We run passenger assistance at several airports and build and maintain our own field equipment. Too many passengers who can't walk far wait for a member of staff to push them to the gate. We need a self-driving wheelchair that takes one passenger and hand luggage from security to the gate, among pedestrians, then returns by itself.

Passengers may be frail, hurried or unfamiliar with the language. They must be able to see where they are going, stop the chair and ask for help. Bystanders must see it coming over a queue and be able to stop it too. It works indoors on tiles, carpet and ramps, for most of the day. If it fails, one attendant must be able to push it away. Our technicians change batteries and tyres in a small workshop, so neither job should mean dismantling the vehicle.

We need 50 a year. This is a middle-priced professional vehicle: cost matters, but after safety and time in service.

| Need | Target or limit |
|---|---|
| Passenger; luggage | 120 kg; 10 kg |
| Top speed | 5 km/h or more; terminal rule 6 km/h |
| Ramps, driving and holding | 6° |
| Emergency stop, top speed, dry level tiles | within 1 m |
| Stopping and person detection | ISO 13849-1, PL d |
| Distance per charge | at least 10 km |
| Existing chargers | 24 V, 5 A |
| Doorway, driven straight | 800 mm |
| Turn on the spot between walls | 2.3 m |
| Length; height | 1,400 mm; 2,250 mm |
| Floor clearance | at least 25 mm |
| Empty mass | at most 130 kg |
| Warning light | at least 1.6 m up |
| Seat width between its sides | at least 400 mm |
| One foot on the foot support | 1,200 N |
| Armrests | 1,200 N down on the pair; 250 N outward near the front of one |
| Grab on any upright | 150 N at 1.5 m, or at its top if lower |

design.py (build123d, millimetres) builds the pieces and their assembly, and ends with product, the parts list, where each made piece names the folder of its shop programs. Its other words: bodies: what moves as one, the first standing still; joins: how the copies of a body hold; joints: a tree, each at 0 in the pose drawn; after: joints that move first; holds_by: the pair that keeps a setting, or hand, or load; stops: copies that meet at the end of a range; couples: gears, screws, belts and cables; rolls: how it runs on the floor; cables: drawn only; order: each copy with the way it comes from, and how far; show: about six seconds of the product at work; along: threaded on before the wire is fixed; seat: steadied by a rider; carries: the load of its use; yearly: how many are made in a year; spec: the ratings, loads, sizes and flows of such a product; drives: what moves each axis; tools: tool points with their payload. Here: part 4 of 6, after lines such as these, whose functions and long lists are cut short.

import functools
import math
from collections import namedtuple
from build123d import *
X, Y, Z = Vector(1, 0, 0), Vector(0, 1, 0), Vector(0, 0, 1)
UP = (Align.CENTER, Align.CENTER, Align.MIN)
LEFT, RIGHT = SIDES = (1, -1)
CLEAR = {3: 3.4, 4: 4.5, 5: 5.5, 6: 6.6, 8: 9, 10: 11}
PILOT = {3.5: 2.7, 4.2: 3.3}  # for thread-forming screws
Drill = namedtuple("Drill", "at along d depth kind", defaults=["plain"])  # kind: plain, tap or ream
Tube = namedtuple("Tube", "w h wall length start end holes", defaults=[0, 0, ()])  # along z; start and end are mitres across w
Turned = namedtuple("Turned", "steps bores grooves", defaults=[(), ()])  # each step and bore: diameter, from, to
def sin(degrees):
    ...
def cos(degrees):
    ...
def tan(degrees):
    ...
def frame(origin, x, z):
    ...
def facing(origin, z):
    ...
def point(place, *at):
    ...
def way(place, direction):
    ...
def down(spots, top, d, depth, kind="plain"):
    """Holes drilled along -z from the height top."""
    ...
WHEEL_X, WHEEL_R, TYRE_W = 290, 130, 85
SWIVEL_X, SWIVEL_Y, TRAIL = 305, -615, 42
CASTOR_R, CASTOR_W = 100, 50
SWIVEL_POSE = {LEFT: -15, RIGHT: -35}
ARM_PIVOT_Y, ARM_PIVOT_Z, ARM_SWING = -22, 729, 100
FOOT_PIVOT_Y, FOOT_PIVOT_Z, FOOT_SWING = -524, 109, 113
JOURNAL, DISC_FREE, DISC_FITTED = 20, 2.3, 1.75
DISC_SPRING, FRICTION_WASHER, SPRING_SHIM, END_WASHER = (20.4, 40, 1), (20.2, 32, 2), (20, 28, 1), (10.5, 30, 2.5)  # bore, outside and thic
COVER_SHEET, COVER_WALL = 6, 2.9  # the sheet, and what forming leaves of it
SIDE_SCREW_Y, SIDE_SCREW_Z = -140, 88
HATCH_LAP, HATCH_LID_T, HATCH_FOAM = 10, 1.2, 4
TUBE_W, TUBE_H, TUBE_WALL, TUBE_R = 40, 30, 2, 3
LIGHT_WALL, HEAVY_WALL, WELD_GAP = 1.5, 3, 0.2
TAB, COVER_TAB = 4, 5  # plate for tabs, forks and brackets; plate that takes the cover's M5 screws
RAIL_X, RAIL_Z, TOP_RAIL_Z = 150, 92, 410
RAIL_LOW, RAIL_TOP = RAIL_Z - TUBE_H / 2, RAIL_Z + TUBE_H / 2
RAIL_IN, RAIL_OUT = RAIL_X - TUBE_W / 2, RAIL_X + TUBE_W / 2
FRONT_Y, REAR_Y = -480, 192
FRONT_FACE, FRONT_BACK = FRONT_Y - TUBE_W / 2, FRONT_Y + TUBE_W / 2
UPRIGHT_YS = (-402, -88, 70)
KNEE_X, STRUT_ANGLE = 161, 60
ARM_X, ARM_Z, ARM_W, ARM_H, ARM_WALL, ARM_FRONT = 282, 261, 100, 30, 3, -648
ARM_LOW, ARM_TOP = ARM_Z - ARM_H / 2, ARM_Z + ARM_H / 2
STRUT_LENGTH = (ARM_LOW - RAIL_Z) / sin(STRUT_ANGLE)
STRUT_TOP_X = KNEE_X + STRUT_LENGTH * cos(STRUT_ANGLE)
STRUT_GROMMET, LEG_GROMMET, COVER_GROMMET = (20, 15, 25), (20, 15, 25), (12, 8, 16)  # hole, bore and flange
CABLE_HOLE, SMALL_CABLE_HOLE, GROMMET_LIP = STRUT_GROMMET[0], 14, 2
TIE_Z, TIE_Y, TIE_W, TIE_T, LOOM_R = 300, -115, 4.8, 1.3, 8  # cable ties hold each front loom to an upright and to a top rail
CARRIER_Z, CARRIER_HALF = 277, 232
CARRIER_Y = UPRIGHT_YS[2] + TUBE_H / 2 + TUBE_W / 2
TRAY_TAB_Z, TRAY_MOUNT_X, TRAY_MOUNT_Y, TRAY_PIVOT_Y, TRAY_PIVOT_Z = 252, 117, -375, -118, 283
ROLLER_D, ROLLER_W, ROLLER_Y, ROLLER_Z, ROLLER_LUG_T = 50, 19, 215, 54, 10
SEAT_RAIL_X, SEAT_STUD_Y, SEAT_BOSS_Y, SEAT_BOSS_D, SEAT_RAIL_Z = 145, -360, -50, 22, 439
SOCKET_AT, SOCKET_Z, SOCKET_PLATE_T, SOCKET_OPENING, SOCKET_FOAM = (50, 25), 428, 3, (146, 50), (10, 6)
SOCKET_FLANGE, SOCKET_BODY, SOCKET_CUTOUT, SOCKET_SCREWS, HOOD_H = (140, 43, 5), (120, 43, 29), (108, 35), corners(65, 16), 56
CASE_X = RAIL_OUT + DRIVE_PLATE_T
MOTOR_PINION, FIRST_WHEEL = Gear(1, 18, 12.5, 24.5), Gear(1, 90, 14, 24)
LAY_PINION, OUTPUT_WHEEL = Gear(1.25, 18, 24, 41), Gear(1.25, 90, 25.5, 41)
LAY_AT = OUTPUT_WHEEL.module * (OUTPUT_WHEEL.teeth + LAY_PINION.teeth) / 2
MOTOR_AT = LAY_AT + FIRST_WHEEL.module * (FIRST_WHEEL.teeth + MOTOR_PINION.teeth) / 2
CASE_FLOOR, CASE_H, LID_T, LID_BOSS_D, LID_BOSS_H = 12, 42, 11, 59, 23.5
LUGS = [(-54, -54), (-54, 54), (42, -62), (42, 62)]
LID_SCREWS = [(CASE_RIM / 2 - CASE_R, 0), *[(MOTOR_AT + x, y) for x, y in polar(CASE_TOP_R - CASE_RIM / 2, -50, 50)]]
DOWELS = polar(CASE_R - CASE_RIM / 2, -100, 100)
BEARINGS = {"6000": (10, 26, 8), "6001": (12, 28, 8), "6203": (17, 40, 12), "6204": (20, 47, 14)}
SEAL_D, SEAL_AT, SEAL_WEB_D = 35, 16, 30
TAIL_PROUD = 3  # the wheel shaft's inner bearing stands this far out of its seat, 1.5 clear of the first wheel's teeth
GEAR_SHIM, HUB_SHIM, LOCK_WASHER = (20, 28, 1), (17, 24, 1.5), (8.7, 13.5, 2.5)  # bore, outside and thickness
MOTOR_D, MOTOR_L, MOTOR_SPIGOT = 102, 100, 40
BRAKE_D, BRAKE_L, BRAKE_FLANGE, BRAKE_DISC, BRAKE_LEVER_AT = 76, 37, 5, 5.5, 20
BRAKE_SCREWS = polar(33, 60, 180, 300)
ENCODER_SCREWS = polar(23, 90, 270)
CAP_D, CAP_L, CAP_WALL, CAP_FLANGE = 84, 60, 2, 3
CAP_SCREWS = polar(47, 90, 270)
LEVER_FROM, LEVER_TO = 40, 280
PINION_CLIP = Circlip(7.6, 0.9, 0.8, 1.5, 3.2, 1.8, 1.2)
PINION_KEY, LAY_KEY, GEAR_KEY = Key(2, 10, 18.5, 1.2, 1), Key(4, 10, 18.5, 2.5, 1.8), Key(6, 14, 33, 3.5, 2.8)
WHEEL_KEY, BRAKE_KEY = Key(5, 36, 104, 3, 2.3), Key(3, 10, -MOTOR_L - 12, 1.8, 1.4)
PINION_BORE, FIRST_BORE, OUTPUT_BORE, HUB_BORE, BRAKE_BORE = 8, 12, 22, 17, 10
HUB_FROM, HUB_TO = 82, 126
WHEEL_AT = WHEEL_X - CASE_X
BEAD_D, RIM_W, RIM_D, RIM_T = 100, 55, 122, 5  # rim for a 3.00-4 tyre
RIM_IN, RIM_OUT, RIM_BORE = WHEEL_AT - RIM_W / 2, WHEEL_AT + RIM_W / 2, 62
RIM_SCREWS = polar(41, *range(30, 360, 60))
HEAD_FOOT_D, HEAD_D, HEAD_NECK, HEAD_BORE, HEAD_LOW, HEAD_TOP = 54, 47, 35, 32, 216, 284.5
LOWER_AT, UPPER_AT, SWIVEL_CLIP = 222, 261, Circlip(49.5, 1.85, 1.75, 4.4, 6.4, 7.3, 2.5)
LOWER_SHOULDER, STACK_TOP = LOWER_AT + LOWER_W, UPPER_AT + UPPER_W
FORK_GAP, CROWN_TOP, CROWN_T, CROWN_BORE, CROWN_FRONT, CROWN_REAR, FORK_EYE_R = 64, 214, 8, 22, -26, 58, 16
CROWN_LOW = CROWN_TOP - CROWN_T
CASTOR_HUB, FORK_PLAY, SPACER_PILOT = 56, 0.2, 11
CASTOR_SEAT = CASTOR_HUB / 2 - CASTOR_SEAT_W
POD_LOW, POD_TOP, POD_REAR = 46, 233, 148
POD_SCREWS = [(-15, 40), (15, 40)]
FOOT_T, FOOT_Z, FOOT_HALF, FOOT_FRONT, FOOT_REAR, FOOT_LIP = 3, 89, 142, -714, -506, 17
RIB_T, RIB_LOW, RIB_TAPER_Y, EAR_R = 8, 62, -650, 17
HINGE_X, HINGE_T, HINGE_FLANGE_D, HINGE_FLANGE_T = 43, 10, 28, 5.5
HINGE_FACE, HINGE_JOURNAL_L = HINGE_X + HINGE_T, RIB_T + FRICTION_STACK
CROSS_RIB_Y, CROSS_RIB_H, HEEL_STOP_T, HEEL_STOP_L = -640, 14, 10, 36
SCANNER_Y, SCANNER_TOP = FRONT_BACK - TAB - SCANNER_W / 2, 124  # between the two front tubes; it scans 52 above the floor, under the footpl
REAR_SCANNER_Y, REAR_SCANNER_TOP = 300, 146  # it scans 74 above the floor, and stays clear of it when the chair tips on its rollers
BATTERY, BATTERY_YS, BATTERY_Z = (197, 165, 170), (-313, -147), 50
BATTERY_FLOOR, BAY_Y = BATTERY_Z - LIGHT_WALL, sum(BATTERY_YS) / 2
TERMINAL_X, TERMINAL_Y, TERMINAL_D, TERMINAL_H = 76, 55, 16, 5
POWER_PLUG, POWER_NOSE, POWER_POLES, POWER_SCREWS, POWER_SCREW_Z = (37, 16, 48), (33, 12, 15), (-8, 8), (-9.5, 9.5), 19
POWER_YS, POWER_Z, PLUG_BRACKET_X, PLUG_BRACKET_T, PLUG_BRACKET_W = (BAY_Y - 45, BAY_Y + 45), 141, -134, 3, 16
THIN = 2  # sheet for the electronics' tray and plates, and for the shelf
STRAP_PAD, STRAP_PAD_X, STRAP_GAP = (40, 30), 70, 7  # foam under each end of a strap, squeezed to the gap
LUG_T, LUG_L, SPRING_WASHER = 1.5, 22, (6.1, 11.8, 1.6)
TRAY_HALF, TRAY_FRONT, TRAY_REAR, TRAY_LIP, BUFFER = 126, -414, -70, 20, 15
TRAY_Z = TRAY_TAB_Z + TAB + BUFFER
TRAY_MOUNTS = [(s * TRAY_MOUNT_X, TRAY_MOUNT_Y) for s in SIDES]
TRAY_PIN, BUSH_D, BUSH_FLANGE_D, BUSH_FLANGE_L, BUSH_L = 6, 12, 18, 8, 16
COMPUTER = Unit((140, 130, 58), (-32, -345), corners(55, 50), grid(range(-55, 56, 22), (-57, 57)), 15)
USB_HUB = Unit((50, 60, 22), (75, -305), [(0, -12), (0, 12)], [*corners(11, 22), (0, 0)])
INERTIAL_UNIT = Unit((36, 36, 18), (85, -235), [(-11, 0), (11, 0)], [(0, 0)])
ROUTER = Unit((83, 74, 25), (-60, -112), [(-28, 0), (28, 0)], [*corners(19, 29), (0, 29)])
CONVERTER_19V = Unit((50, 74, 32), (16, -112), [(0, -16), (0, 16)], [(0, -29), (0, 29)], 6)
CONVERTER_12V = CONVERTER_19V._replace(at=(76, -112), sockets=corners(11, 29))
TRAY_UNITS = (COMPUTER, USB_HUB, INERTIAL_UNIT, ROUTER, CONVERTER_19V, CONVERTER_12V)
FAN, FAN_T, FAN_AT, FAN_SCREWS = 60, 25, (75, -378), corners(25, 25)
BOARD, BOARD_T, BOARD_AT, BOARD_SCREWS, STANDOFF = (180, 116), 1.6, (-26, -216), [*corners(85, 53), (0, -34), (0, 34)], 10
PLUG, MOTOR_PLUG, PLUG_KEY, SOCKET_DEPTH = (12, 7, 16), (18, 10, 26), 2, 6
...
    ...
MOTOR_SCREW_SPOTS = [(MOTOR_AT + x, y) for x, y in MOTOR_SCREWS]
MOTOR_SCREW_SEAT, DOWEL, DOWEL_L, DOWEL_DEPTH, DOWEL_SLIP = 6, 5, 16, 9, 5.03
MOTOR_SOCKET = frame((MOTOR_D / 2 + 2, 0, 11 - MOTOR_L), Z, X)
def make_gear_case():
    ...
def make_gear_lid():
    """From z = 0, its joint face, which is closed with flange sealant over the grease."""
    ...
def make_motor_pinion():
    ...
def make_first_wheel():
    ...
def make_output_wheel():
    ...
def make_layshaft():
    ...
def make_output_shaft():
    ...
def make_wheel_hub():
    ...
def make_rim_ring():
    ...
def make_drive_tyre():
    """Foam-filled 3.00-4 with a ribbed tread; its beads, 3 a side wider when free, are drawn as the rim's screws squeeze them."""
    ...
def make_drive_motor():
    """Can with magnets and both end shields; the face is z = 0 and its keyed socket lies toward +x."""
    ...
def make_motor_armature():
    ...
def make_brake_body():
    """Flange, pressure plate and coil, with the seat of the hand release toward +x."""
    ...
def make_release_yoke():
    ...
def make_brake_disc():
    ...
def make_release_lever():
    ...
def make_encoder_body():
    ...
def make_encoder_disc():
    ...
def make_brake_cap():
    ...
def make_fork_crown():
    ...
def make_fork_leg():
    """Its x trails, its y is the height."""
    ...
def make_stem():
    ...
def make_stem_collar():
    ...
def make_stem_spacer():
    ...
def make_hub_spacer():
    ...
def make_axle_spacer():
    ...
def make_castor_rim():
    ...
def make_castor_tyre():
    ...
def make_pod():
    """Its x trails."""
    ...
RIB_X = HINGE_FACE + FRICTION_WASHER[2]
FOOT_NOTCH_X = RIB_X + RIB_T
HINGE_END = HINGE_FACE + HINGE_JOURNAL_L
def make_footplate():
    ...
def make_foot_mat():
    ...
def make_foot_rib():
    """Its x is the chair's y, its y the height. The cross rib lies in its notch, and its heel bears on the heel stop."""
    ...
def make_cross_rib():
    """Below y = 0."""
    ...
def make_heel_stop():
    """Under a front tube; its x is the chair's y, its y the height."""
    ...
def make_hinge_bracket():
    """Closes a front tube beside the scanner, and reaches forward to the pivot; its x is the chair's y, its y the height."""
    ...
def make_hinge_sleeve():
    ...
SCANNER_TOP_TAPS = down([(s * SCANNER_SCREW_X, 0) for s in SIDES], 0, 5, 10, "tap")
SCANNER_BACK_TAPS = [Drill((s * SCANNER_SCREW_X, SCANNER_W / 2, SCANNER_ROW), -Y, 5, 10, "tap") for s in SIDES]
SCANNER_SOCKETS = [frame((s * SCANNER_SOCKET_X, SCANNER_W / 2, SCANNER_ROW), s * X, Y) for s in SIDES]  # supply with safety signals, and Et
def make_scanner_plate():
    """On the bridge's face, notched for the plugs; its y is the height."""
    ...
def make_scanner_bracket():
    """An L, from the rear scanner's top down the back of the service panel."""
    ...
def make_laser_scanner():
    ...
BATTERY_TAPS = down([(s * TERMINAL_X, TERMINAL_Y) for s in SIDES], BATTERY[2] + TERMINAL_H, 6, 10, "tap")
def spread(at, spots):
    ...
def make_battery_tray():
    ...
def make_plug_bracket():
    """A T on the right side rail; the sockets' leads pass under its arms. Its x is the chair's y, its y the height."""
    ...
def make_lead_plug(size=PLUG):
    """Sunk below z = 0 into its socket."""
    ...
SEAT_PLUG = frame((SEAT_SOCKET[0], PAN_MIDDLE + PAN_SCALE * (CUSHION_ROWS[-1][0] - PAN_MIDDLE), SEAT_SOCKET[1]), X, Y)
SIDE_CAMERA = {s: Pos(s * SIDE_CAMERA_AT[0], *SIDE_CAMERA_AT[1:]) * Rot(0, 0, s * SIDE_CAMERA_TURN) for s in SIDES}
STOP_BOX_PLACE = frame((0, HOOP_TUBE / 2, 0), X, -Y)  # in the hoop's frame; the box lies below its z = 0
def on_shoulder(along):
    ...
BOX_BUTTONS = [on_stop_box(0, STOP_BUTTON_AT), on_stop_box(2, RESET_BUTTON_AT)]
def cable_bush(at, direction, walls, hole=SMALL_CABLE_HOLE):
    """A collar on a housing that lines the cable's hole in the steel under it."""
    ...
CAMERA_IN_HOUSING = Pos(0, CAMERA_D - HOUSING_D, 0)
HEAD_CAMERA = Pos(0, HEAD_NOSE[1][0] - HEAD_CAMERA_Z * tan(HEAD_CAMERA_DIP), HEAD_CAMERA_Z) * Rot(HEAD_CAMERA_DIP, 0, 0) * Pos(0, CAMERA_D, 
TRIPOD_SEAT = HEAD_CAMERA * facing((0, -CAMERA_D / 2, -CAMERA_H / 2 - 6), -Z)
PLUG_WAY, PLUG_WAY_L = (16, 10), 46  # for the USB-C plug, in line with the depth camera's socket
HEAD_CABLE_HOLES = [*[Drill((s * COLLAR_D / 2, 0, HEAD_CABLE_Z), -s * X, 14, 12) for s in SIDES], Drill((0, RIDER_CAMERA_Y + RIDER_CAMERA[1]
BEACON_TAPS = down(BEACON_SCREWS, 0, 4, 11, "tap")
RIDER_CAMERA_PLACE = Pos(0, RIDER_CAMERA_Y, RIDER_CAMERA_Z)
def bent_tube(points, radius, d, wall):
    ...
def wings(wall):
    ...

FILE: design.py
def make_mast_head():
    w, d, h = RIDER_CAMERA
    with BuildPart() as nose:
        extrude(shape(HEAD_NOSE, plane=Plane.YZ), HEAD_NOSE_HALF + 14, both=True)
        extrude(shape(mirrored([(HEAD_NOSE_HALF + 14, -30), (HEAD_NOSE_HALF, -72), (HEAD_NOSE_HALF - 6, -95)])), COLLAR_TOP, dir=Z, mode=Mode.INTERSECT)
        extrude(shape(mirrored([(HEAD_NOSE_HALF - 8, 0), (HEAD_NOSE_HALF + 14, 46), (HEAD_NOSE_HALF - 6, 68), (20, WING[-1][1])]), plane=Plane.XZ), 100, mode=Mode.INTERSECT)
    with BuildPart() as head:
        add(wings(0))
        add(nose.part)
        add(wings(HEAD_WALL), mode=Mode.SUBTRACT)
        Cylinder(COLLAR_D / 2 - 3, WING[-1][1], align=UP)
        rod((0, 0, WING[-1][1] - HEAD_WALL), Z, COLLAR_D, COLLAR_TOP - WING[-1][1] + HEAD_WALL)
        extrude(shape(rectangle(-w / 2 - 5, w / 2 + 5, RIDER_CAMERA_Y, 0), [4, 4, 0, 0], Plane.XY.offset(COLLAR_TOP)), COLLAR_TOP - WING[-1][1] + 2, dir=-Z)
        for x, y in HEAD_LID_SCREWS:
            rod((x, y, 0), Z, 15, 16)
            rod((x, y, 0), Z, PILOT[3.5], 14, Mode.SUBTRACT)
        block(-MAST_D / 2 - 0.7, MAST_D / 2 + 0.7, MAST_D / 4, WING_PLAN[0][1], -HEAD_LID_T, 0)  # fills the lid's slot
        rod((0, 0, -HEAD_LID_T), Z, MAST_D + 0.8, COLLAR_TOP + HEAD_LID_T, Mode.SUBTRACT)
        extrude(HEAD_CAMERA * stadium(*PLUG_WAY, 3, Plane.XZ), PLUG_WAY_L, dir=way(HEAD_CAMERA, Y), mode=Mode.SUBTRACT)
        extrude(HEAD_CAMERA * stadium(CAMERA_W + 0.6, CAMERA_H + 0.3, CAMERA_H, Plane.XZ).moved(Pos(0, 0, 0.15)), CAMERA_D + 5, dir=way(HEAD_CAMERA, -Y), mode=Mode.SUBTRACT)
        with Locations(RIDER_CAMERA_PLACE):
            block(-w / 2 - 0.2, w / 2 + 0.2, 0, d, -h / 2 - 0.2, h / 2 + 0.2, Mode.SUBTRACT)
        drill(HEAD_CABLE_HOLES + [Drill((0, COLLAR_D / 2, z), -Y, size, deep) for z in COLLAR_SCREWS for size, deep in ((CLEAR[4], 8), (9, 1.5))])
        drill([Drill(TRIPOD_SEAT.position, way(TRIPOD_SEAT, -Z), 7, 8), Drill(TRIPOD_SEAT.position, way(TRIPOD_SEAT, Z), 12, 50),
               Drill(point(TRIPOD_SEAT, 0, 0, 5), way(HEAD_CAMERA, -Y), 9, 20)])
    return head.part


def make_head_lid():
    """Slotted, so that it goes on last, when the head sits on the mast and its leads are drawn in."""
    holes = [(HEAD_LID_SCREWS, 4), ([(0, 0)], MAST_D + 2), (AERIALS, CLEAR[6]), (spread(BEACON_AT, BEACON_SCREWS), CLEAR[4]), ([BEACON_AT], 12)]
    with BuildPart() as lid:
        extrude(shape(mirrored(WING_PLAN), 8), HEAD_LID_T, dir=Z)
        drill([hole for spots, d in holes for hole in down(spots, HEAD_LID_T, d, HEAD_LID_T)])
        block(-MAST_D / 2 - 1, MAST_D / 2 + 1, 0, WING_PLAN[0][1], 0, HEAD_LID_T, Mode.SUBTRACT)
    return lid.part


def make_rider_camera():
    w, d, h = RIDER_CAMERA
    with BuildPart() as camera:
        block(-w / 2, w / 2, 0, d, -h / 2, h / 2)
        rod((0, 0, 0), Y, 9, 1.5, Mode.SUBTRACT)
    return camera.part


def make_beacon_base():
    with BuildPart() as base:
        rod((0, 0, 0), -Z, BEACON_D + 2, BEACON_BASE)
        with Locations((0, 0, -BEACON_BASE)), PolarLocations(BEACON_D / 2 + 1, BEACON_NOTCHES):
            Box(*BEACON_NOTCH, align=UP, mode=Mode.SUBTRACT)
        rod((0, 0, -BEACON_BASE), -Z, BEACON_NECK, BEACON_NECK_L)
        rod((0, 0, -BEACON_BASE), -Z, 24, 22)  # LED tower
        drill(BEACON_TAPS)
    return base.part


def make_beacon_lens():
    low = -BEACON_BASE - BEACON_LENS
    with BuildPart() as lens:
        revolve(shape([(0, low), (BEACON_D / 2 - 3, low), (BEACON_D / 2, -BEACON_BASE), (BEACON_NECK / 2, -BEACON_BASE),
                       (BEACON_NECK / 2, -BEACON_BASE - BEACON_NECK_L - 1), (BEACON_D / 2 - 5, low + 2), (0, low + 2)], [0, 6, 0, 0, 0, 4, 0], Plane.XZ), Axis.Z)
        with Locations(*[(0, 0, low + z) for z in (12, 20, 28)]):
            Torus(BEACON_D / 2 - 1.2, 1.2)
    return lens.part


def make_aerial():
    with BuildPart() as aerial:
        revolve(half_section(Turned([(8, -AERIAL_L, -62), (5, -62, -12), (10, -12, 0), (6, 0, 10)])), Axis.Z)
    return aerial.part


# ================================================================ screen post, screen and joystick
POST_STUB = 10  # its square end reaches through the flange into the arm
POST_PATH = [(-POST_STUB * sin(POST_LEAN), 0, -POST_STUB * cos(POST_LEAN)), (POST_SLANT * sin(POST_LEAN), 0, POST_SLANT * cos(POST_LEAN)), (POST_SLANT * sin(POST_LEAN), 0, POST_TOP - POST.position.Z)]
JOYSTICK = Pos(POST_X, POST_Y, JOYSTICK_Z)
JOYSTICK_FLOOR, JOYSTICK_CABLE_Z, JOYSTICK_SCREWS = 8, 20, [(0, -12), (0, 12)]
POST_HOLES = [Drill(point(POST.inverse() * JOYSTICK, POST_D / 2, 0, JOYSTICK_CABLE_Z), way(POST.inverse(), -X), SMALL_CABLE_HOLE, 5)]
POST_DUCT = Tube(*POST_RAIL, LIGHT_WALL, POST_TOP - POST_RAIL_LOW, holes=[Drill((0, -POST_RAIL[1] / 2, z - POST_RAIL_LOW), Y, PILOT[3.5], LIGHT_WALL + 1) for z in RAIL_SCREW_ZS])
JOYSTICK_TAPS = [Drill((x, y, JOYSTICK_FLOOR), Z, 4, 10, "tap") for x, y in JOYSTICK_SCREWS]
POST_ON_SCREEN = (POST_X - SCREEN_X, POST_Y - SCREEN_Y)
POST_WAYS = [(POST_ON_SCREEN[0], POST_ON_SCREEN[1] + s * POST_WAY_Y) for s in SIDES]  # one on each side of the rib
CHIN = Pos(0, BRACKET_D, BRACKET_T / 2) * frame((0, 0, 0), -X, (0, cos(SCREEN_TILT), sin(SCREEN_TILT))) * Pos(0, -BUTTON_DROP, BRACKET_T / 2)  # the face that takes the buttons
CHIN_BUTTONS = [CHIN * Pos(-x, 0, 0) for x in BUTTON_XS]
CHIN_HOLES = [Drill(b.position, way(b, -Z), BUTTON_HOLE, BRACKET_T) for b in CHIN_BUTTONS]
BUTTON_COVER_TAPS = down(BUTTON_COVER_SCREWS, BRACKET_T, 4, BRACKET_T, "tap")
DISPLAY_BACK, SCREEN_FOOT = SCREEN_D - DISPLAY[1], SCREEN_FACE.inverse()
DISPLAY_SCREWS = [*[(x, z, 4) for x, z in VESA], (*DISPLAY_CLAMP, 3)]
DISPLAY_TAPS = [Drill((x, DISPLAY_BACK, DISPLAY_Z + z), Y, d, 10, "tap") for x, z, d in DISPLAY_SCREWS]


def make_screen_post():
    with BuildPart() as post:
        add(bent_tube(POST_PATH, POST_BEND_R, POST_D, POST_WALL))
        drill(POST_HOLES)
    return post.part


def make_post_flange():
    with BuildPart() as flange:
        Cylinder(POST_FLANGE_D / 2, POST_FLANGE_T, align=UP)
        with BuildSketch():
            with Locations((-POST_FLANGE_T / 2 * tan(POST_LEAN), 0)):
                SlotOverall(POST_D / cos(POST_LEAN) + POST_FLANGE_T * tan(POST_LEAN) + 0.1, POST_D + 0.1)
        extrude(amount=POST_FLANGE_T, mode=Mode.SUBTRACT)
        drill(down(POST_SCREWS, POST_FLANGE_T, CLEAR[6], POST_FLANGE_T))
    return flange.part


def make_post_rail():
    return sawn(POST_DUCT)


def make_screen_bracket():
    mid, flat = BRACKET_T / 2, BRACKET_D - BRACKET_T - BRACKET_BEND_R
    with BuildPart() as bracket:
        extrude(bent([(0, mid), (BRACKET_D, mid), (BRACKET_D + CHIN_H * sin(SCREEN_TILT), mid - CHIN_H * cos(SCREEN_TILT))], BRACKET_T, Plane.YZ.offset(CHIN_FROM), BRACKET_BEND_R), SCREEN_W / 2 - CHIN_FROM, dir=X)
        extrude(shape([(BRACKET_FROM, 0), (CHIN_FROM, 0), (CHIN_FROM, flat), (CHIN_FROM - 6, flat), (CHIN_FROM - 6, flat + BRACKET_T), (BRACKET_FROM, flat + BRACKET_T)], [6, 0, 0, 0, 2, 6]), BRACKET_T, dir=Z)
        drill(down(SCREEN_SCREWS, BRACKET_T, CLEAR[4], BRACKET_T) + down(POST_WAYS, BRACKET_T, POST_WAY_D, BRACKET_T) + down([BUTTON_CABLE_AT], BRACKET_T, SMALL_CABLE_HOLE, BRACKET_T))
        drill(CHIN_HOLES + BUTTON_COVER_TAPS)
    return bracket.part


def make_screen_rib():
    start, knee, end = SCREEN_RIB
    return plate([(start, 0), (end, 0), (end, 5), (knee, SCREEN_RIB_H), (start, SCREEN_RIB_H)], BRACKET_T, radii=[0, 0, 2, 30, 8])


def make_button_cover():
    """Below z = 0, the bracket's underside; with the chin it shuts in the backs of the three buttons."""
    left, right, front = BUTTON_COVER
    wall, edge = STOP_BOX_WALL, point(CHIN, 0, BUTTON_DROP - CHIN_H, -BRACKET_T)

    def chin(z):
        return edge.Y + (edge.Z - z) * tan(SCREEN_TILT) - 0.3

    with BuildPart() as cover:
        extrude(shape([(front, 0), (front, -BUTTON_COVER_H), (chin(-BUTTON_COVER_H), -BUTTON_COVER_H), (chin(0), 0)], [0, 4, 0, BRACKET_BEND_R + 1], Plane.YZ.offset(left)), right - left, dir=X)
        for x in BUTTON_XS[1:]:
            rod((x, front + BUTTON_RIB_D / 2 - BUTTON_RIB_H, 0), -Z, BUTTON_RIB_D, BUTTON_COVER_H)
        block(left + wall, right - wall, front + wall, chin(edge.Z) - wall, wall - BUTTON_COVER_H, 0, Mode.SUBTRACT)
        block(left + wall, right - wall, front + wall, 2 * BRACKET_D, edge.Z, 0, Mode.SUBTRACT)
        for x, y in BUTTON_COVER_SCREWS:
            rod((x, y, 0), -Z, 9, BUTTON_COVER_H - wall)
        drill(down(BUTTON_COVER_SCREWS, 0, CLEAR[4], BUTTON_COVER_H))
    return cover.part


def make_post_coupler():
    """Both halves, mated."""
    return turned(Turned([(COUPLER_D - 2, 0, 12), (COUPLER_D, 12, COUPLER_L - 12), (COUPLER_D - 2, COUPLER_L - 12, COUPLER_L)]))


def make_coupler_sleeve():
    """Drawn as the post's bore and the coupler squeeze it."""
    return make_ring(COUPLER_D - 0.2, POST_D - 2 * POST_WALL + 0.2, COUPLER_SLEEVE_L)


def screen_body(wall):
    """In the display's frame, in which the foot is slanted."""
    with BuildPart() as body:
        block(wall - SCREEN_W / 2, SCREEN_W / 2 - wall, wall, SCREEN_D - wall, -40, SCREEN_H - wall)
        fillet(body.edges(), 7 - wall)
        split(bisect_by=Plane(SCREEN_FOOT).offset(wall), keep=Keep.TOP)
    return body.part


def make_screen_housing():
    w, _, h = DISPLAY
    up = way(SCREEN_FOOT, Z)
    with BuildPart() as ribs:  # from wall to wall through each pair of bosses
        with Locations(SCREEN_FOOT):
            for x in {x for x, _ in SCREEN_SCREWS}:
                block(x - 2.5, x + 2.5, -10, SCREEN_D + 10, 1, 16)
        add(screen_body(1), mode=Mode.INTERSECT)
    with BuildPart() as housing:
        add(screen_body(0))
        add(screen_body(SCREEN_WALL), mode=Mode.SUBTRACT)
        add(ribs.part)
        for x, y in SCREEN_SCREWS:
            rod(point(SCREEN_FOOT, x, y, 0), up, 11, 18)
            rod(point(SCREEN_FOOT, x, y, 0), up, PILOT[4.2], 16, Mode.SUBTRACT)
        block(-w / 2 - 0.8, w / 2 + 0.8, DISPLAY_BACK, SCREEN_D + 1, DISPLAY_Z - h / 2 - 0.8, DISPLAY_Z + h / 2 + 0.8, Mode.SUBTRACT)
        for x, z, d in DISPLAY_SCREWS:
            rod((x, 1, DISPLAY_Z + z), Y, 14, DISPLAY_BACK - 1)
            rod((x, 0, DISPLAY_Z + z), Y, CLEAR[d], DISPLAY_BACK, Mode.SUBTRACT)
        with Locations((0, SCREEN_D, 16)), GridLocations(9, 0, 11, 1):  # air slots
            Box(3, 3 * SCREEN_WALL, 20, mode=Mode.SUBTRACT)
        with Locations(SCREEN_FOOT * Pos(0, POST_ON_SCREEN[1], 0)):  # room for the bracket's rib with its welds
            block(SCREEN_RIB[0] - 0.5, SCREEN_RIB[2] + 4, -BRACKET_T / 2 - 4, BRACKET_T / 2 + 4, 0, SCREEN_RIB_H + 1, Mode.SUBTRACT)
        for spot, hole in ((BUTTON_CABLE_AT, SMALL_CABLE_HOLE), *[(spot, POST_WAY_D) for spot in POST_WAYS]):
            cable_bush(point(SCREEN_FOOT, *spot, SCREEN_WALL), -up, SCREEN_WALL + BRACKET_T, hole)
    return housing.part


def make_display():
    w, d, h = DISPLAY
    with BuildPart() as display:
        block(-w / 2, w / 2, SCREEN_D - 10, SCREEN_D, DISPLAY_Z - h / 2, DISPLAY_Z + h / 2)
        block(14 - w / 2, w / 2 - 14, DISPLAY_BACK, SCREEN_D - 10, DISPLAY_Z + 20 - h / 2, DISPLAY_Z + h / 2 - 14)
        block(8 - w / 2, w / 2 - 8, SCREEN_D - 0.8, SCREEN_D, DISPLAY_Z + 8 - h / 2, DISPLAY_Z + h / 2 - 16, Mode.SUBTRACT)  # touch glass
        rod((0, SCREEN_D, DISPLAY_Z + h / 2 - 8), -Y, 6, 1, Mode.SUBTRACT)  # camera for the video link
        drill(DISPLAY_TAPS)
    return display.part


def clamp_half(side, hole):
    """Half of the collar round the post, with an ear for each screw."""
    with BuildPart() as half:
        Cylinder(CLAMP_D / 2, JOYSTICK_H, align=UP)
        block(-CLAMP_EAR, CLAMP_EAR, -CLAMP_SCREW_Y - 7, CLAMP_SCREW_Y + 7, 0, JOYSTICK_H)
        split(bisect_by=Plane((side * CLAMP_GAP / 2, 0, 0), z_dir=side * X), keep=Keep.TOP)
        drill([Drill((CLAMP_EAR + 9, s * CLAMP_SCREW_Y, JOYSTICK_H / 2), -X, hole, 2 * CLAMP_EAR + 18) for s in SIDES])
    return half.part


def make_joystick_holder():
    with BuildPart() as holder:
        add(clamp_half(1, INSERT[1]))
        block(CLAMP_D / 4, JOYSTICK_REACH, -20, 20, 0, JOYSTICK_H)
        rod((JOYSTICK_REACH, 0, 0), Z, JOYSTICK_D, JOYSTICK_H)
        drill(down([(0, 0)], JOYSTICK_H, POST_D, JOYSTICK_H) + down([(JOYSTICK_REACH, 0)], JOYSTICK_H, 46, JOYSTICK_H - JOYSTICK_FLOOR))
        cable_bush((POST_D / 2 + 2, 0, JOYSTICK_CABLE_Z), -X, POST_WALL + 2)
        drill([Drill((0, 0, JOYSTICK_CABLE_Z), X, SMALL_CABLE_HOLE - 4, JOYSTICK_REACH), *down(spread((JOYSTICK_REACH, 0), JOYSTICK_SCREWS), JOYSTICK_FLOOR, CLEAR[4], JOYSTICK_FLOOR)])
    return holder.part


def make_joystick_clamp():
    """The rail on the post keys it against turning."""
    rail = -POST_D / 2 - POST_RAIL[0]
    with BuildPart() as clamp:
        add(clamp_half(-1, CLEAR[5]))
        extrude(shape(rectangle(rail - 4, -CLAMP_D / 4, -POST_RAIL[1] / 2 - 4.5, POST_RAIL[1] / 2 + 4.5), [4, 0, 0, 4]), JOYSTICK_H, dir=Z)
        block(rail - 0.5, 0, -POST_RAIL[1] / 2 - 0.5, POST_RAIL[1] / 2 + 0.5, 0, JOYSTICK_H, Mode.SUBTRACT)
        drill(down([(0, 0)], JOYSTICK_H, POST_D, JOYSTICK_H))
    return clamp.part


def make_joystick_base():
    with BuildPart() as base:
        revolve(half_section(Turned([(40, JOYSTICK_FLOOR, JOYSTICK_H + 0.5), (JOYSTICK_D - 2, JOYSTICK_H + 0.5, JOYSTICK_H + 12)])), Axis.Z)
        drill(JOYSTICK_TAPS)
    return base.part


def make_joystick_handle():
    """Pleated boot, stem and knob, from z = 0 on the base."""
    with BuildPart() as handle:
        revolve(shape([(0, 0), (24, 0), (24, 8), (19, 12), (23, 18), (17, 24), (21, 31), (12, 42), (6, 46), (6, 54), (11, 60), (11, 80), (0, 80)], [0, 0, 2, 1, 2, 1, 2, 2, 2, 2, 3, 8, 0], Plane.XZ), Axis.Z)
    return handle.part


# ================================================================ places
DRIVE = {s: frame((s * CASE_X, 0, WHEEL_R), Z, s * X) for s in SIDES}
LAY = {s: DRIVE[s] * Pos(LAY_AT, 0, 0) * Rot(0, 0, 180 / LAY_PINION.teeth) for s in SIDES}
ROTOR = {s: DRIVE[s] * Pos(MOTOR_AT, 0, 0) for s in SIDES}
ROTOR_TAIL = {s: ROTOR[s] * Pos(0, 0, -MOTOR_L) * Rot(180, 0, 0) for s in SIDES}
MOTOR = {s: frame(ROTOR[s].position, Y, s * X) for s in SIDES}
BRAKE = {s: frame(ROTOR_TAIL[s].position, Y, -s * X) for s in SIDES}
SWIVEL = {s: Pos(s * SWIVEL_X, SWIVEL_Y, 0) for s in SIDES}
FORK = {s: SWIVEL[s] * Rot(0, 0, SWIVEL_POSE[s]) for s in SIDES}
AXLE = {s: FORK[s] * frame((0, TRAIL, CASTOR_R), Y, X) for s in SIDES}
ROLLER_AXLE = {s: facing((s * (RAIL_OUT + ROLLER_LUG_T), ROLLER_Y, ROLLER_Z), s * X) for s in SIDES}
STRUT_X = {s: Vector(-s * sin(STRUT_ANGLE), 0, cos(STRUT_ANGLE)) for s in SIDES}
STRUT_WAY = {s: Vector(s * cos(STRUT_ANGLE), 0, sin(STRUT_ANGLE)) for s in SIDES}
STRUT_MIDDLE = {s: Vector(s * KNEE_X, FRONT_Y, RAIL_Z) + STRUT_WAY[s] * STRUT_LENGTH / 2 for s in SIDES}
FRAME_PLUGS = [place for s in SIDES for place in (frame((s * RAIL_X, TOP_RAIL_FRONT, TOP_RAIL_Z), X, -Y), frame((s * RAIL_X, TOP_RAIL_FRONT + TOP_RAIL.length, TOP_RAIL_Z), X, Y))]
FRAME_GROMMETS = [facing(STRUT_MIDDLE[s] + Y * TUBE_W / 2, Y) for s in SIDES]
LEG_GROMMETS = [HOOP * facing((s * HOOP_X + face * HOOP_TUBE / 2, 0, SIDE_CABLE_AT), face * X) for s in SIDES for face in (s, -s)]
HOOP_SOCKET = Pos(*SOCKET_AT, SOCKET_Z)
HOOP_PLUG = HOOP_SOCKET * Pos(0, 0, SOCKET_BODY[2])
SPIGOT_FACE = HOOP_X + HOOP_TUBE / 2 - TUBE_WALL  # the screws draw each leg against this face of its spigot
HATCH_LID = Pos(0, 0, SEAT_RAIL_Z - HATCH_LID_T)
POST_RAIL_AT = Pos(POST_X - POST_D / 2 - POST_RAIL[0] / 2, POST_Y, POST_RAIL_LOW)
COUPLER = POST * Rot(0, POST_LEAN, 0) * Pos(0, 0, COUPLER_AT)
HOUSINGS = [*[Pos(s * ARM_X, ARM_FRONT, ARM_Z) for s in SIDES], *SIDE_CAMERA.values()]
CAMERAS = [*[place * CAMERA_IN_HOUSING for place in HOUSINGS], HEAD * HEAD_CAMERA]
BATTERIES = [Pos(0, y, BATTERY_Z) * Rot(0, 0, turn) for y, turn in zip(BATTERY_YS, (0, 180))]
STRAPS = [Pos(0, y, BATTERY_Z + BATTERY[2] + STRAP_GAP) for y in BATTERY_YS]
POWER_SOCKETS = [frame((PLUG_BRACKET_X + POWER_PLUG[1] / 2, y, POWER_Z), Y, Z) for y in POWER_YS]
POWER_PLUGS = [place * Pos(0, 0, POWER_PLUG[2]) for place in POWER_SOCKETS]
CONTROLLER_PLATE = Pos(0, 0, RAIL_TOP)
TRAY, PANEL, CONTROL = Pos(0, 0, TRAY_Z), frame((0, PANEL_Y + TAB, 0), X, -Y), frame((CONTROL_X, 0, 0), Y, X)
TRAY_PIVOT = {s: facing((s * TRAY_HALF, TRAY_PIVOT_Y, TRAY_PIVOT_Z), s * X) for s in SIDES}
BOARD_PLACE, FAN_PLACE = TRAY * Pos(*BOARD_AT, THIN + STANDOFF), TRAY * Pos(*FAN_AT, THIN)
CHARGE_SOCKET = facing((CONTROL_X, CHARGE_Y, CONTROL_ROW), -X)
PANEL_FUSES = [facing((CONTROL_X, FUSE_Y, CONTROL_ROW + s * FUSE_PITCH / 2), -X) for s in SIDES]
UNITS = {"Computer": COMPUTER, "USB hub": USB_HUB, "Inertial unit": INERTIAL_UNIT, "Router": ROUTER, "Computer converter": CONVERTER_19V, "Sensor converter": CONVERTER_12V,
         "Motor driver": MOTOR_DRIVER, "Contactor": CONTACTOR, "Fuse holder": FUSE_HOLDER, "Main switch": MAIN_SWITCH, "Breaker": BREAKER, "Safety controller": SAFETY_CONTROLLER}
UNIT_PLACE = {name: carrier * Pos(*unit.at, t) for name, unit in UNITS.items()
              for units, carrier, t in ((TRAY_UNITS, TRAY, THIN), (PANEL_UNITS, PANEL, TAB), (CONTROL_UNITS, CONTROL, THIN), ([SAFETY_CONTROLLER], CONTROLLER_PLATE, THIN)) if unit in units}
SOCKETS = {**{name: [UNIT_PLACE[name] * Pos(x, y, unit.size[2]) for x, y in unit.sockets] for name, unit in UNITS.items()}, "Seat pan": [SEAT_PLUG]}
# Each post's top, with x the way that its lug points. The batteries' are front plus, front minus, rear plus and rear minus.
POSTS = {"Battery": [place * Pos(hole.at) * Rot(0, 0, turn) for place in BATTERIES for hole, turn in zip(BATTERY_TAPS[::-1], (0, 180))],
         **{name: [UNIT_PLACE[name] * Pos(x, y, unit.size[2] + TERMINAL_H) * Rot(0, 0, turn) for x, y, turn in unit.posts] for name, unit in UNITS.items()}}
LUG_PLACES = [place for places in POSTS.values() for place in places]
SCANNER, REAR_SCANNER = Pos(0, SCANNER_Y, SCANNER_TOP), Pos(0, REAR_SCANNER_Y, REAR_SCANNER_TOP) * Rot(0, 0, 180)
SCANNER_PLUGS = [scanner * place for scanner in (SCANNER, REAR_SCANNER) for place in SCANNER_SOCKETS]
SEAT_SIDE = {s: frame((s * SEAT_PLATE_OUT, *BELT_BOLT), Y, X) for s in SIDES}
SEAT_SHIMS = [frame((s * SEAT_HALF, y, z), s * Y, s * X) for spots in (CUSHION_SCREWS, BACK_SCREWS) for s in SIDES for y, z in spots]
ARM_PIVOT = {s: Vector(s * PIVOT_FACE, ARM_PIVOT_Y, ARM_PIVOT_Z) for s in SIDES}
STOP_BOX_AT = HOOP * STOP_BOX_PLACE
STOP_BUTTONS = [STOP_BOX_AT * BOX_BUTTONS[0], SCREEN_BASE * Pos(0, 0, -BRACKET_T) * CHIN_BUTTONS[0]]
PUSH_BUTTONS = [STOP_BOX_AT * BOX_BUTTONS[1], *[SCREEN_BASE * Pos(0, 0, -BRACKET_T) * b for b in CHIN_BUTTONS[1:]]]
BUTTON_WALLS = [STOP_BOX_WALL, BRACKET_T, STOP_BOX_WALL, BRACKET_T, BRACKET_T]
HEAD_LID = HEAD * Pos(0, 0, -HEAD_LID_T)
BEACON = HEAD_LID * Pos(*BEACON_AT, 0)
FLIP = Rot(180, 0, 0)
M8_WASHER, M12_WASHER, COVER_WASHER = (8.4, 16, 1.6), (13, 24, 2.5), (5.3, 20, 1.2)
HINGE = {s: facing((0, FOOT_PIVOT_Y, FOOT_PIVOT_Z), s * X) for s in SIDES}
ARM_AXIS = {s: facing(ARM_PIVOT[s], s * X) for s in SIDES}
FRICTION_SEATS = [HINGE[LEFT] * Pos(0, 0, HINGE_FACE), *ARM_AXIS.values()]
DISC_PAIRS = [HINGE[LEFT] * Pos(0, 0, HINGE_END - DISC_FITTED), *[ARM_AXIS[s] * Pos(0, 0, ARM_JOURNAL_L - DISC_FITTED) for s in SIDES]]

# Each screw's place: the middle of the face that bears on the work, with z toward the head.
SEATS = {
    "Motor screw": [DRIVE[s] * Pos(x, y, MOTOR_SCREW_SEAT) for s in SIDES for x, y in MOTOR_SCREW_SPOTS],
    "Brake screw": [BRAKE[s] * Pos(x, y, BRAKE_L) for s in SIDES for x, y in BRAKE_SCREWS],
    "Encoder screw": [BRAKE[s] * Pos(x, y, BRAKE_L + 3) for s in SIDES for x, y in ENCODER_SCREWS],
    "Cap screw": [BRAKE[s] * Pos(x, y, CAP_FLANGE) for s in SIDES for x, y in CAP_SCREWS],
    "Lid screw": [DRIVE[s] * Pos(x, y, CASE_H + LID_T) for s in SIDES for x, y in LID_SCREWS],
    "Drive bolt": [DRIVE[s] * Pos(x, y, CASE_H + LID_T + LOCK_WASHER[2]) for s in SIDES for x, y in LUGS],

    "Rim screw": [DRIVE[s] * Pos(x, y, RIM_OUT + RIM_T) for s in SIDES for x, y in RIM_SCREWS],
    "Axle bolt": [AXLE[s] * Pos(0, 0, FORK_GAP / 2 + TAB + M8_WASHER[2]) for s in SIDES],
    "Pod screw": [FORK[s] * Pos(x, y, POD_TOP) for s in SIDES for x, y in POD_SCREWS],
    "Hinge bolt": [HINGE[s] * Pos(0, 0, HINGE_END + HINGE_FLANGE_T) for s in SIDES],
    "Scanner screw": [SCANNER * facing(hole.at, Y) * Pos(0, 0, TAB) for hole in SCANNER_BACK_TAPS],
    "Rear scanner screw": [REAR_SCANNER * Pos(hole.at) * Pos(0, 0, TAB) for hole in SCANNER_TOP_TAPS],
    "Battery socket screw": [place * facing((x, -POWER_PLUG[1] / 2, POWER_SCREW_Z), -Y) for place in POWER_SOCKETS for x in POWER_SCREWS],
    "Controller screw": [CONTROLLER_PLATE * Pos(x, y, 0) * FLIP for x, y in spread(SAFETY_CONTROLLER.at, SAFETY_CONTROLLER.screws)],
    "Controller plate screw": [CONTROLLER_PLATE * Pos(RAIL_X, y, THIN) for y in CONTROLLER_SCREW_YS],
    "Socket screw": [HOOP_SOCKET * Pos(x, y, SOCKET_FLANGE[2]) for x, y in SOCKET_SCREWS],
    "Control screw": [CONTROL * Pos(x, y, 0) * FLIP for unit in CONTROL_UNITS for x, y in spread(unit.at, unit.screws)],
    "Control panel screw": [facing((-RAIL_OUT - THIN, y, TOP_RAIL_Z), -X) for y in CONTROL_SCREW_YS],
    "Terminal screw": [place * Pos(0, 0, LUG_T + SPRING_WASHER[2]) for place in LUG_PLACES],
    "Tray screw": [TRAY * Pos(x, y, THIN) for x, y in TRAY_MOUNTS],
    "Unit screw": [TRAY * Pos(x, y, 0) * FLIP for unit in TRAY_UNITS for x, y in spread(unit.at, unit.screws)],
    "Fan screw": [TRAY * Pos(x, y, 0) * FLIP for x, y in spread(FAN_AT, FAN_SCREWS)],
    "Board screw": [*[TRAY * Pos(x, y, 0) * FLIP for x, y in spread(BOARD_AT, BOARD_SCREWS)], *[BOARD_PLACE * Pos(x, y, BOARD_T) for x, y in BOARD_SCREWS]],
    "Panel screw": [PANEL * Pos(x, y, 0) * FLIP for unit in PANEL_UNITS for x, y in spread(unit.at, unit.screws)],
    "Panel bolt": [PANEL * Pos(x, RAIL_Z, -TAB * (x in BRACKET_BOLTS)) * FLIP for x in PANEL_BOLTS],
    "Cover screw": [seat * Pos(0, 0, COVER_WASHER[2]) for seat in COVER_SEATS],
    "Slide screw": [Pos(x, y, SEAT_RAIL_Z + SLIDE_FLOOR) for x, y in SEAT_BOSSES],
    "Seat bolt": [Pos(s * SEAT_RAIL_X, y, SEAT_Z + SEAT_BAR_H + M8_WASHER[2]) for s in SIDES for y in SEAT_BAR_YS],
    "Seat screw": [place * Pos(0, 0, SEAT_SHIM + SEAT_PLATE_T) for place in SEAT_SHIMS],
    "Arm screw": [ARM_AXIS[s] * Pos(0, 0, ARM_JOURNAL_L + END_WASHER[2]) for s in SIDES],
    "Belt bolt": [facing((s * (SEAT_PLATE_OUT + 7), *BELT_BOLT), s * X) for s in SIDES],
    "Pad screw": [facing((s * ARM_BAR_X, ARM_PIVOT_Y - z, ARM_PIVOT_Z - ARM_BAR_H / 2), -Z) for s in SIDES for z in PAD_SCREWS],
    "Hoop screw": [HOOP * facing((s * (HOOP_X + HOOP_TUBE / 2), 0, z), s * X) for s in SIDES for z in HOOP_SCREWS],
    "Mast screw": [MAST * Pos(x, y, 0) for x, y in MAST_SCREWS],
    "Post screw": [POST * Pos(x, y, 0) for x, y in POST_SCREWS],
    "Camera screw": [place * CAMERA_IN_HOUSING * facing((x, HOUSING_WEB, 0), Y) for place in HOUSINGS for x in CAMERA_SCREWS],
    "Display screw": [SCREEN_BASE * SCREEN_FACE * facing((x, 0, DISPLAY_Z + z), -Y) for x, z in VESA],
    "Lead clamp screw": [SCREEN_BASE * SCREEN_FACE * facing((DISPLAY_CLAMP[0], 0, DISPLAY_Z + DISPLAY_CLAMP[1]), -Y)],
    "Beacon screw": [BEACON * Pos(x, y, HEAD_LID_T) for x, y in BEACON_SCREWS],
    "Clamp screw": [JOYSTICK * facing((-CLAMP_EAR, s * CLAMP_SCREW_Y, JOYSTICK_H / 2), -X) for s in SIDES],
    "Joystick screw": [JOYSTICK * Pos(JOYSTICK_REACH + x, y, 0) * FLIP for x, y in JOYSTICK_SCREWS],
    "Housing screw": [place * Pos(s * TONGUE_SCREW_X, TONGUE_SCREW_Y, -ARM_H / 2) * FLIP for place in HOUSINGS for s in SIDES],
    "Shelf screw": [Pos(s * SHELF_ARM_X, y, SHELF_LOW) * FLIP for s in SIDES for y in SHELF_SCREW_YS],
    "Box screw": [STOP_BOX_AT * Pos(*on_shoulder(z), -STOP_BOX_WALL) * FLIP for z in STOP_BOX_SCREWS],
    "Box lid screw": [STOP_BOX_AT * Pos(x, y, -STOP_BOX_D - STOP_BOX_WALL) * FLIP for x, y in STOP_LID_SCREWS],
    "Collar screw": [HEAD * facing((0, COLLAR_D / 2 - 1.5, z), Y) for z in COLLAR_SCREWS],
    "Head screw": [HEAD_LID * Pos(x, y, 0) * FLIP for x, y in HEAD_LID_SCREWS],
    "Screen screw": [SCREEN_BASE * Pos(x, y, -BRACKET_T) * FLIP for x, y in SCREEN_SCREWS],
    "Button cover screw": [SCREEN_BASE * Pos(x, y, -BRACKET_T - BUTTON_COVER_H) * FLIP for x, y in BUTTON_COVER_SCREWS],
    "Rail screw": [POST_RAIL_AT * facing(hole.at, -Y) for hole in POST_DUCT.holes],
}


def placed(piece, places):
    return [place * piece for place in places]


def pair(piece, places, shift=Pos()):
    """The left copy, then the right one."""
    return [places[s] * shift * piece for s in SIDES]


def under(name, washer):
    """A washer under each screw of that name."""
    return placed(make_ring(*washer), [seat * Pos(0, 0, -washer[2]) for seat in SEATS[name]])


def screws(name):
    return placed(screw(name), SEATS[name])


if __name__ == "__main__":
    lay_seats = [LAY[s] * Pos(0, 0, z) for s in SIDES for z in (CASE_FLOOR - BEARINGS["6000"][2], CASE_H)]
    castor_seats = [AXLE[s] * Pos(0, 0, z) for s in SIDES for z in (CASTOR_SEAT, -CASTOR_HUB / 2)]
    slides = [Pos(s * SEAT_RAIL_X, 0, SEAT_RAIL_Z) for s in SIDES]
    assembly = Compound(children=[
        *placed(make_side_rail(), [frame((s * RAIL_X, FRONT_BACK, RAIL_Z), Z, Y) for s in SIDES]),  # Side rail
        frame((-RAIL_IN, REAR_Y, RAIL_Z), Z, X) * make_cross_tube(),  # Cross tube-1
        *placed(make_panel_boss(), [facing((x, REAR_Y - TUBE_W / 2, RAIL_Z), Y) for x in PANEL_BOLTS]),  # Panel boss
        frame((-RAIL_IN, UPRIGHT_YS[2] + (TUBE_H - TUBE_W) / 2, TOP_RAIL_Z), Z, X) * make_top_tie(),  # Top tie-1
        *placed(make_front_tube(), [frame((s * HINGE_FACE, FRONT_Y, RAIL_Z), Z, s * X) for s in SIDES]),  # Front tube
        frame((-RAIL_IN, FRONT_BACK + TUBE_W / 2, RAIL_Z), Z, X) * make_front_bridge(),  # Front bridge-1
        *placed(make_strut(), [frame(STRUT_MIDDLE[s] + STRUT_WAY[s] * s * STRUT_LENGTH / 2, STRUT_X[s], -s * STRUT_WAY[s]) for s in SIDES]),  # Strut
        frame((ARM_X, ARM_FRONT, ARM_Z), X, Y) * make_left_arm(),  # Left arm-1
        frame((-ARM_X, ARM_FRONT, ARM_Z), X, Y) * make_right_arm(),  # Right arm-1
        *pair(make_head_tube(), SWIVEL),  # Head tube
        *placed(make_gusset(), [frame((s * (STRUT_TOP_X + TUBE_H / 2 / sin(STRUT_ANGLE)), FRONT_Y + s * TAB / 2, ARM_LOW), s * X, -s * Y) for s in SIDES]),  # Gusset
        *placed(make_upright(), [Pos(s * RAIL_X, y, RAIL_TOP) for s in SIDES for y in UPRIGHT_YS]),  # Upright
        *placed(make_top_rail(), [frame((s * RAIL_X, TOP_RAIL_FRONT, TOP_RAIL_Z), X, Y) for s in SIDES]),  # Top rail
        frame((-CARRIER_HALF, CARRIER_Y, CARRIER_Z), Z, X) * make_hoop_carrier(),  # Hoop carrier-1
        *placed(make_hoop_spigot(), [HOOP * frame((s * (SPIGOT_FACE - SPIGOT / 2), 0, SPIGOT_FOOT), Y, Z) for s in SIDES]),  # Hoop spigot
        *placed(make_spigot_strip(), [HOOP * frame((s * (SPIGOT_FACE - SPIGOT_WALL - SPIGOT_STRIP[2]), 0, 0), s * Y, s * X) for s in SIDES]),  # Spigot strip
        Pos(POST_FOOT.position - Z * (ARM_WALL + POST_PAD[2])) * make_post_pad(),  # Post pad-1
        *placed(make_arm_cap(), [frame((s * ARM_X, FRONT_BACK, ARM_Z), X, Y) for s in SIDES]),  # Arm cap
        *placed(make_drive_plate(), [frame((x, 0, 0), Y, X) for x in (RAIL_OUT, -CASE_X)]),  # Drive plate
        *placed(make_nose_tab(), [seat * Pos(0, 0, -COVER_WALL - COVER_TAB) for seat in NOSE_SEATS]),  # Nose tab
        *placed(make_rail_cap(), RAIL_CAPS + [frame((s * CARRIER_HALF, CARRIER_Y, CARRIER_Z), Y, s * X) for s in SIDES]),  # Rail cap
        *placed(make_tray_tab(), [frame((x, y, TRAY_TAB_Z + TAB * (x < 0)), (x, 0, 0), (0, 0, x)) for x, y in TRAY_MOUNTS]),  # Tray tab
        *placed(make_pivot_tab(), [frame((x, TRAY_PIVOT_Y, TRAY_PIVOT_Z), Y, X) for x in (TRAY_HALF + BUSH_FLANGE_L, -TRAY_HALF - BUSH_FLANGE_L - TAB)]),  # Pivot tab
        HOOP_SOCKET * Pos(0, 0, -SOCKET_PLATE_T) * make_socket_plate(),  # Socket plate-1
        *placed(make_cover_stay(), [frame((s * (RAIL_IN + 5), SIDE_SCREW_Y, RAIL_LOW - COVER_TAB), s * X, Z) for s in SIDES]),  # Cover stay
        *placed(make_roller_lug(), [frame((x, ROLLER_Y, ROLLER_Z), Y, X) for x in (RAIL_OUT, -RAIL_OUT - ROLLER_LUG_T)]),  # Roller lug
        *placed(make_seat_boss(), [Pos(x, y, TOP_RAIL_Z + TUBE_H / 2) for x, y in SEAT_BOSSES]),  # Seat boss
        *placed(make_seat_stud(), [Pos(x, y, TOP_RAIL_Z + TUBE_H / 2) for x, y in SEAT_STUDS]),  # Seat stud
        *placed(make_hinge_bracket(), [frame((x, 0, 0), Y, X) for x in (HINGE_X, -HINGE_FACE)]),  # Hinge bracket
        *placed(make_heel_stop(), [frame((s * (RIB_X + RIB_T / 2) - HEEL_STOP_T / 2, 0, 0), Y, X) for s in SIDES]),  # Heel stop
        frame((0, FRONT_BACK, 0), X, -Y) * make_scanner_plate(),  # Scanner plate-1
        frame((PLUG_BRACKET_X - PLUG_BRACKET_T, 0, 0), Y, X) * make_plug_bracket(),  # Plug bracket-1
        Pos(0, 0, BATTERY_FLOOR) * make_battery_tray(),  # Battery tray-1
        *placed(make_box_plug(TOP_RAIL), FRAME_PLUGS),  # Frame plug
        *placed(make_grommet(STRUT_GROMMET, HEAVY_WALL), FRAME_GROMMETS),  # Frame grommet
        *placed(make_cable_tie(TUBE_W, TUBE_H), [frame((s * RAIL_X, UPRIGHT_YS[0], TIE_Z), s * X, Z) for s in SIDES]),  # Front tie
        *placed(make_cable_tie(TUBE_W, TUBE_H), [frame((s * RAIL_X, TIE_Y, TOP_RAIL_Z), s * X, Y) for s in SIDES]),  # Rear tie
        *pair(make_anti_tip_roller(), ROLLER_AXLE, Pos(0, 0, 0.5)),  # Anti-tip roller
        *pair(make_shoulder_screw(10, ROLLER_W + 1, 8, 13, 16, 7), ROLLER_AXLE),  # Roller pin

        *pair(make_gear_case(), DRIVE),  # Gear case
        *pair(make_gear_lid(), DRIVE, Pos(0, 0, CASE_H)),  # Gear lid
        *placed(make_dowel(DOWEL, DOWEL_L), [DRIVE[s] * Pos(x, y, CASE_H - DOWEL_DEPTH) for s in SIDES for x, y in DOWELS]),  # Case dowel
        *pair(make_drive_motor(), MOTOR),  # Drive motor
        *pair(make_lead_plug(MOTOR_PLUG), MOTOR, MOTOR_SOCKET),  # Motor plug
        *pair(make_motor_armature(), ROTOR),  # Motor armature
        *pair(make_motor_pinion(), ROTOR),  # Motor pinion
        *pair(make_key(PINION_KEY), ROTOR, key_seat(PINION_KEY, PINION_BORE)),  # Pinion key
        *pair(make_circlip(PINION_CLIP, 1), ROTOR, Pos(0, 0, MOTOR_PINION.high)),  # Pinion circlip
        *pair(make_layshaft(), LAY),  # Layshaft
        *pair(make_first_wheel(), LAY),  # First wheel
        *pair(make_key(LAY_KEY), LAY, key_seat(LAY_KEY, FIRST_BORE)),  # Layshaft key
        *placed(make_bearing_inner("6000"), lay_seats),  # Layshaft bearing inner
        *placed(make_bearing_outer("6000"), lay_seats),  # Layshaft bearing outer
        *pair(make_output_shaft(), DRIVE),  # Output shaft
        *pair(make_output_wheel(), DRIVE),  # Output wheel
        *pair(make_key(GEAR_KEY), DRIVE, key_seat(GEAR_KEY, OUTPUT_BORE)),  # Gear key
        *pair(make_ring(*GEAR_SHIM), DRIVE, Pos(0, 0, OUTPUT_WHEEL.high)),  # Gear shim
        *pair(make_bearing_inner("6203"), DRIVE, Pos(0, 0, CASE_FLOOR + TAIL_PROUD - BEARINGS["6203"][2])),  # Tail bearing inner
        *pair(make_bearing_outer("6203"), DRIVE, Pos(0, 0, CASE_FLOOR + TAIL_PROUD - BEARINGS["6203"][2])),  # Tail bearing outer
        *pair(make_bearing_inner("6204"), DRIVE, Pos(0, 0, CASE_H)),  # Wheel bearing inner
        *pair(make_bearing_outer("6204"), DRIVE, Pos(0, 0, CASE_H)),  # Wheel bearing outer
        *pair(make_shaft_seal(), DRIVE, Pos(0, 0, CASE_H + SEAL_AT)),  # Shaft seal
        *pair(make_brake_body(), BRAKE),  # Brake body
        *pair(make_brake_disc(), ROTOR_TAIL),  # Brake disc
        *pair(make_key(BRAKE_KEY), ROTOR, key_seat(BRAKE_KEY, BRAKE_BORE)),  # Brake key
        *pair(make_release_yoke(), BRAKE),  # Release yoke
        *pair(make_release_lever(), BRAKE, facing((LEVER_FROM, 0, BRAKE_LEVER_AT), X)),  # Release lever
        *pair(make_encoder_body(), BRAKE, Pos(0, 0, BRAKE_L)),  # Encoder body
        *pair(make_encoder_disc(), ROTOR_TAIL, Pos(0, 0, BRAKE_L)),  # Encoder disc
        *pair(make_brake_cap(), BRAKE),  # Brake cap
        *pair(make_ring(*HUB_SHIM), DRIVE, Pos(0, 0, HUB_FROM - HUB_SHIM[2])),  # Hub shim
        *pair(make_wheel_hub(), DRIVE),  # Wheel hub
        *pair(make_key(WHEEL_KEY), DRIVE, key_seat(WHEEL_KEY, HUB_BORE)),  # Wheel key
        *pair(make_drive_tyre(), DRIVE, Pos(0, 0, WHEEL_AT)),  # Drive tyre
        *pair(make_rim_ring(), DRIVE, Pos(0, 0, RIM_OUT)),  # Rim ring
        *pair(make_ring(*M12_WASHER), DRIVE, Pos(0, 0, HUB_TO)),  # Wheel washer
        *pair(make_nut(12, 18, 10.8, 3.6), DRIVE, Pos(0, 0, HUB_TO + M12_WASHER[2])),  # Wheel nut
        *screws("Motor screw"),  # Motor screw
        *screws("Brake screw"),  # Brake screw
        *screws("Encoder screw"),  # Encoder screw
        *screws("Cap screw"),  # Cap screw
        *screws("Lid screw"),  # Lid screw
        *under("Drive bolt", LOCK_WASHER),  # Drive washer
        *screws("Drive bolt"),  # Drive bolt
        *screws("Rim screw"),  # Rim screw

        *pair(make_fork_crown(), FORK, Pos(0, 0, CROWN_LOW)),  # Fork crown
        *placed(make_fork_leg(), [FORK[s] * frame((x, 0, 0), Y, X) for s in SIDES for x in (FORK_GAP / 2, -FORK_GAP / 2 - TAB)]),  # Fork leg
        *pair(make_stem(), FORK),  # Stem
        *pair(make_stem_collar(), FORK),  # Stem collar
        *pair(make_stem_spacer(), FORK),  # Stem spacer
        *pair(make_bearing_inner("6204"), SWIVEL, Pos(0, 0, LOWER_AT)),  # Swivel bearing inner
        *pair(make_bearing_outer("6204"), SWIVEL, Pos(0, 0, LOWER_AT)),  # Swivel bearing outer
        *pair(make_circlip(SWIVEL_CLIP, -1), SWIVEL, Pos(0, 0, LOWER_AT - SWIVEL_CLIP.t)),  # Swivel circlip
        *pair(make_bearing_inner("6203"), SWIVEL, Pos(0, 0, UPPER_AT)),  # Top bearing inner
        *pair(make_bearing_outer("6203"), SWIVEL, Pos(0, 0, UPPER_AT)),  # Top bearing outer
        *pair(make_ring(*M12_WASHER), FORK, Pos(0, 0, STACK_TOP)),  # Stem washer
        *pair(make_nut(12, 18, 6), FORK, Pos(0, 0, STACK_TOP + M12_WASHER[2])),  # Stem nut
        *pair(make_tube_plug(HEAD_NECK, HEAD_NECK, (HEAD_NECK - HEAD_BORE) / 2, HEAD_NECK / 2, 10), SWIVEL, Pos(0, 0, HEAD_TOP)),  # Swivel plug
        *pair(make_pod(), FORK, Rot(0, 0, 90)),  # Pod
        *pair(make_castor_rim(), AXLE),  # Castor rim
        *pair(make_castor_tyre(), AXLE),  # Castor tyre
        *placed(make_bearing_inner("6001"), castor_seats),  # Castor bearing inner
        *placed(make_bearing_outer("6001"), castor_seats),  # Castor bearing outer
        *pair(make_hub_spacer(), AXLE),  # Hub spacer
        *placed(make_axle_spacer(), [AXLE[s] * turn for s in SIDES for turn in (FLIP, Pos())]),  # Axle spacer
        *placed(make_ring(*M8_WASHER), [AXLE[s] * turn * Pos(0, 0, FORK_GAP / 2 + TAB) for s in SIDES for turn in (Pos(), FLIP)]),  # Axle washer
        *pair(make_nut(8, 13, 6.8, 2.4), AXLE, FLIP * Pos(0, 0, FORK_GAP / 2 + TAB + M8_WASHER[2])),  # Axle nut
        *screws("Axle bolt"),  # Axle bolt
        *screws("Pod screw"),  # Pod screw

        Pos(0, 0, FOOT_Z) * make_footplate(),  # Footplate-1
        *placed(make_foot_rib(), [frame((x, 0, 0), Y, X) for x in (FOOT_NOTCH_X - RIB_T, -FOOT_NOTCH_X)]),  # Foot rib
        frame((0, CROSS_RIB_Y + TAB / 2, FOOT_Z), X, -Y) * make_cross_rib(),  # Cross rib-1
        Pos(0, 0, FOOT_Z + FOOT_T) * make_foot_mat(),  # Foot mat-1
        *pair(make_hinge_sleeve(), HINGE, Pos(0, 0, HINGE_END) * FLIP),  # Hinge sleeve
        HINGE[LEFT] * Pos(0, 0, FOOT_NOTCH_X) * make_ring(*SPRING_SHIM),  # Hinge shim-1
        *screws("Hinge bolt"),  # Hinge bolt
        *placed(make_ring(*FRICTION_WASHER), FRICTION_SEATS),  # Friction washer
        *placed(make_disc_spring(), [place * turn for place in DISC_PAIRS for turn in (FLIP, Pos())]),  # Disc spring
        *placed(make_laser_scanner(), [SCANNER, REAR_SCANNER]),  # Laser scanner
        REAR_SCANNER * make_scanner_bracket(),  # Scanner bracket-1
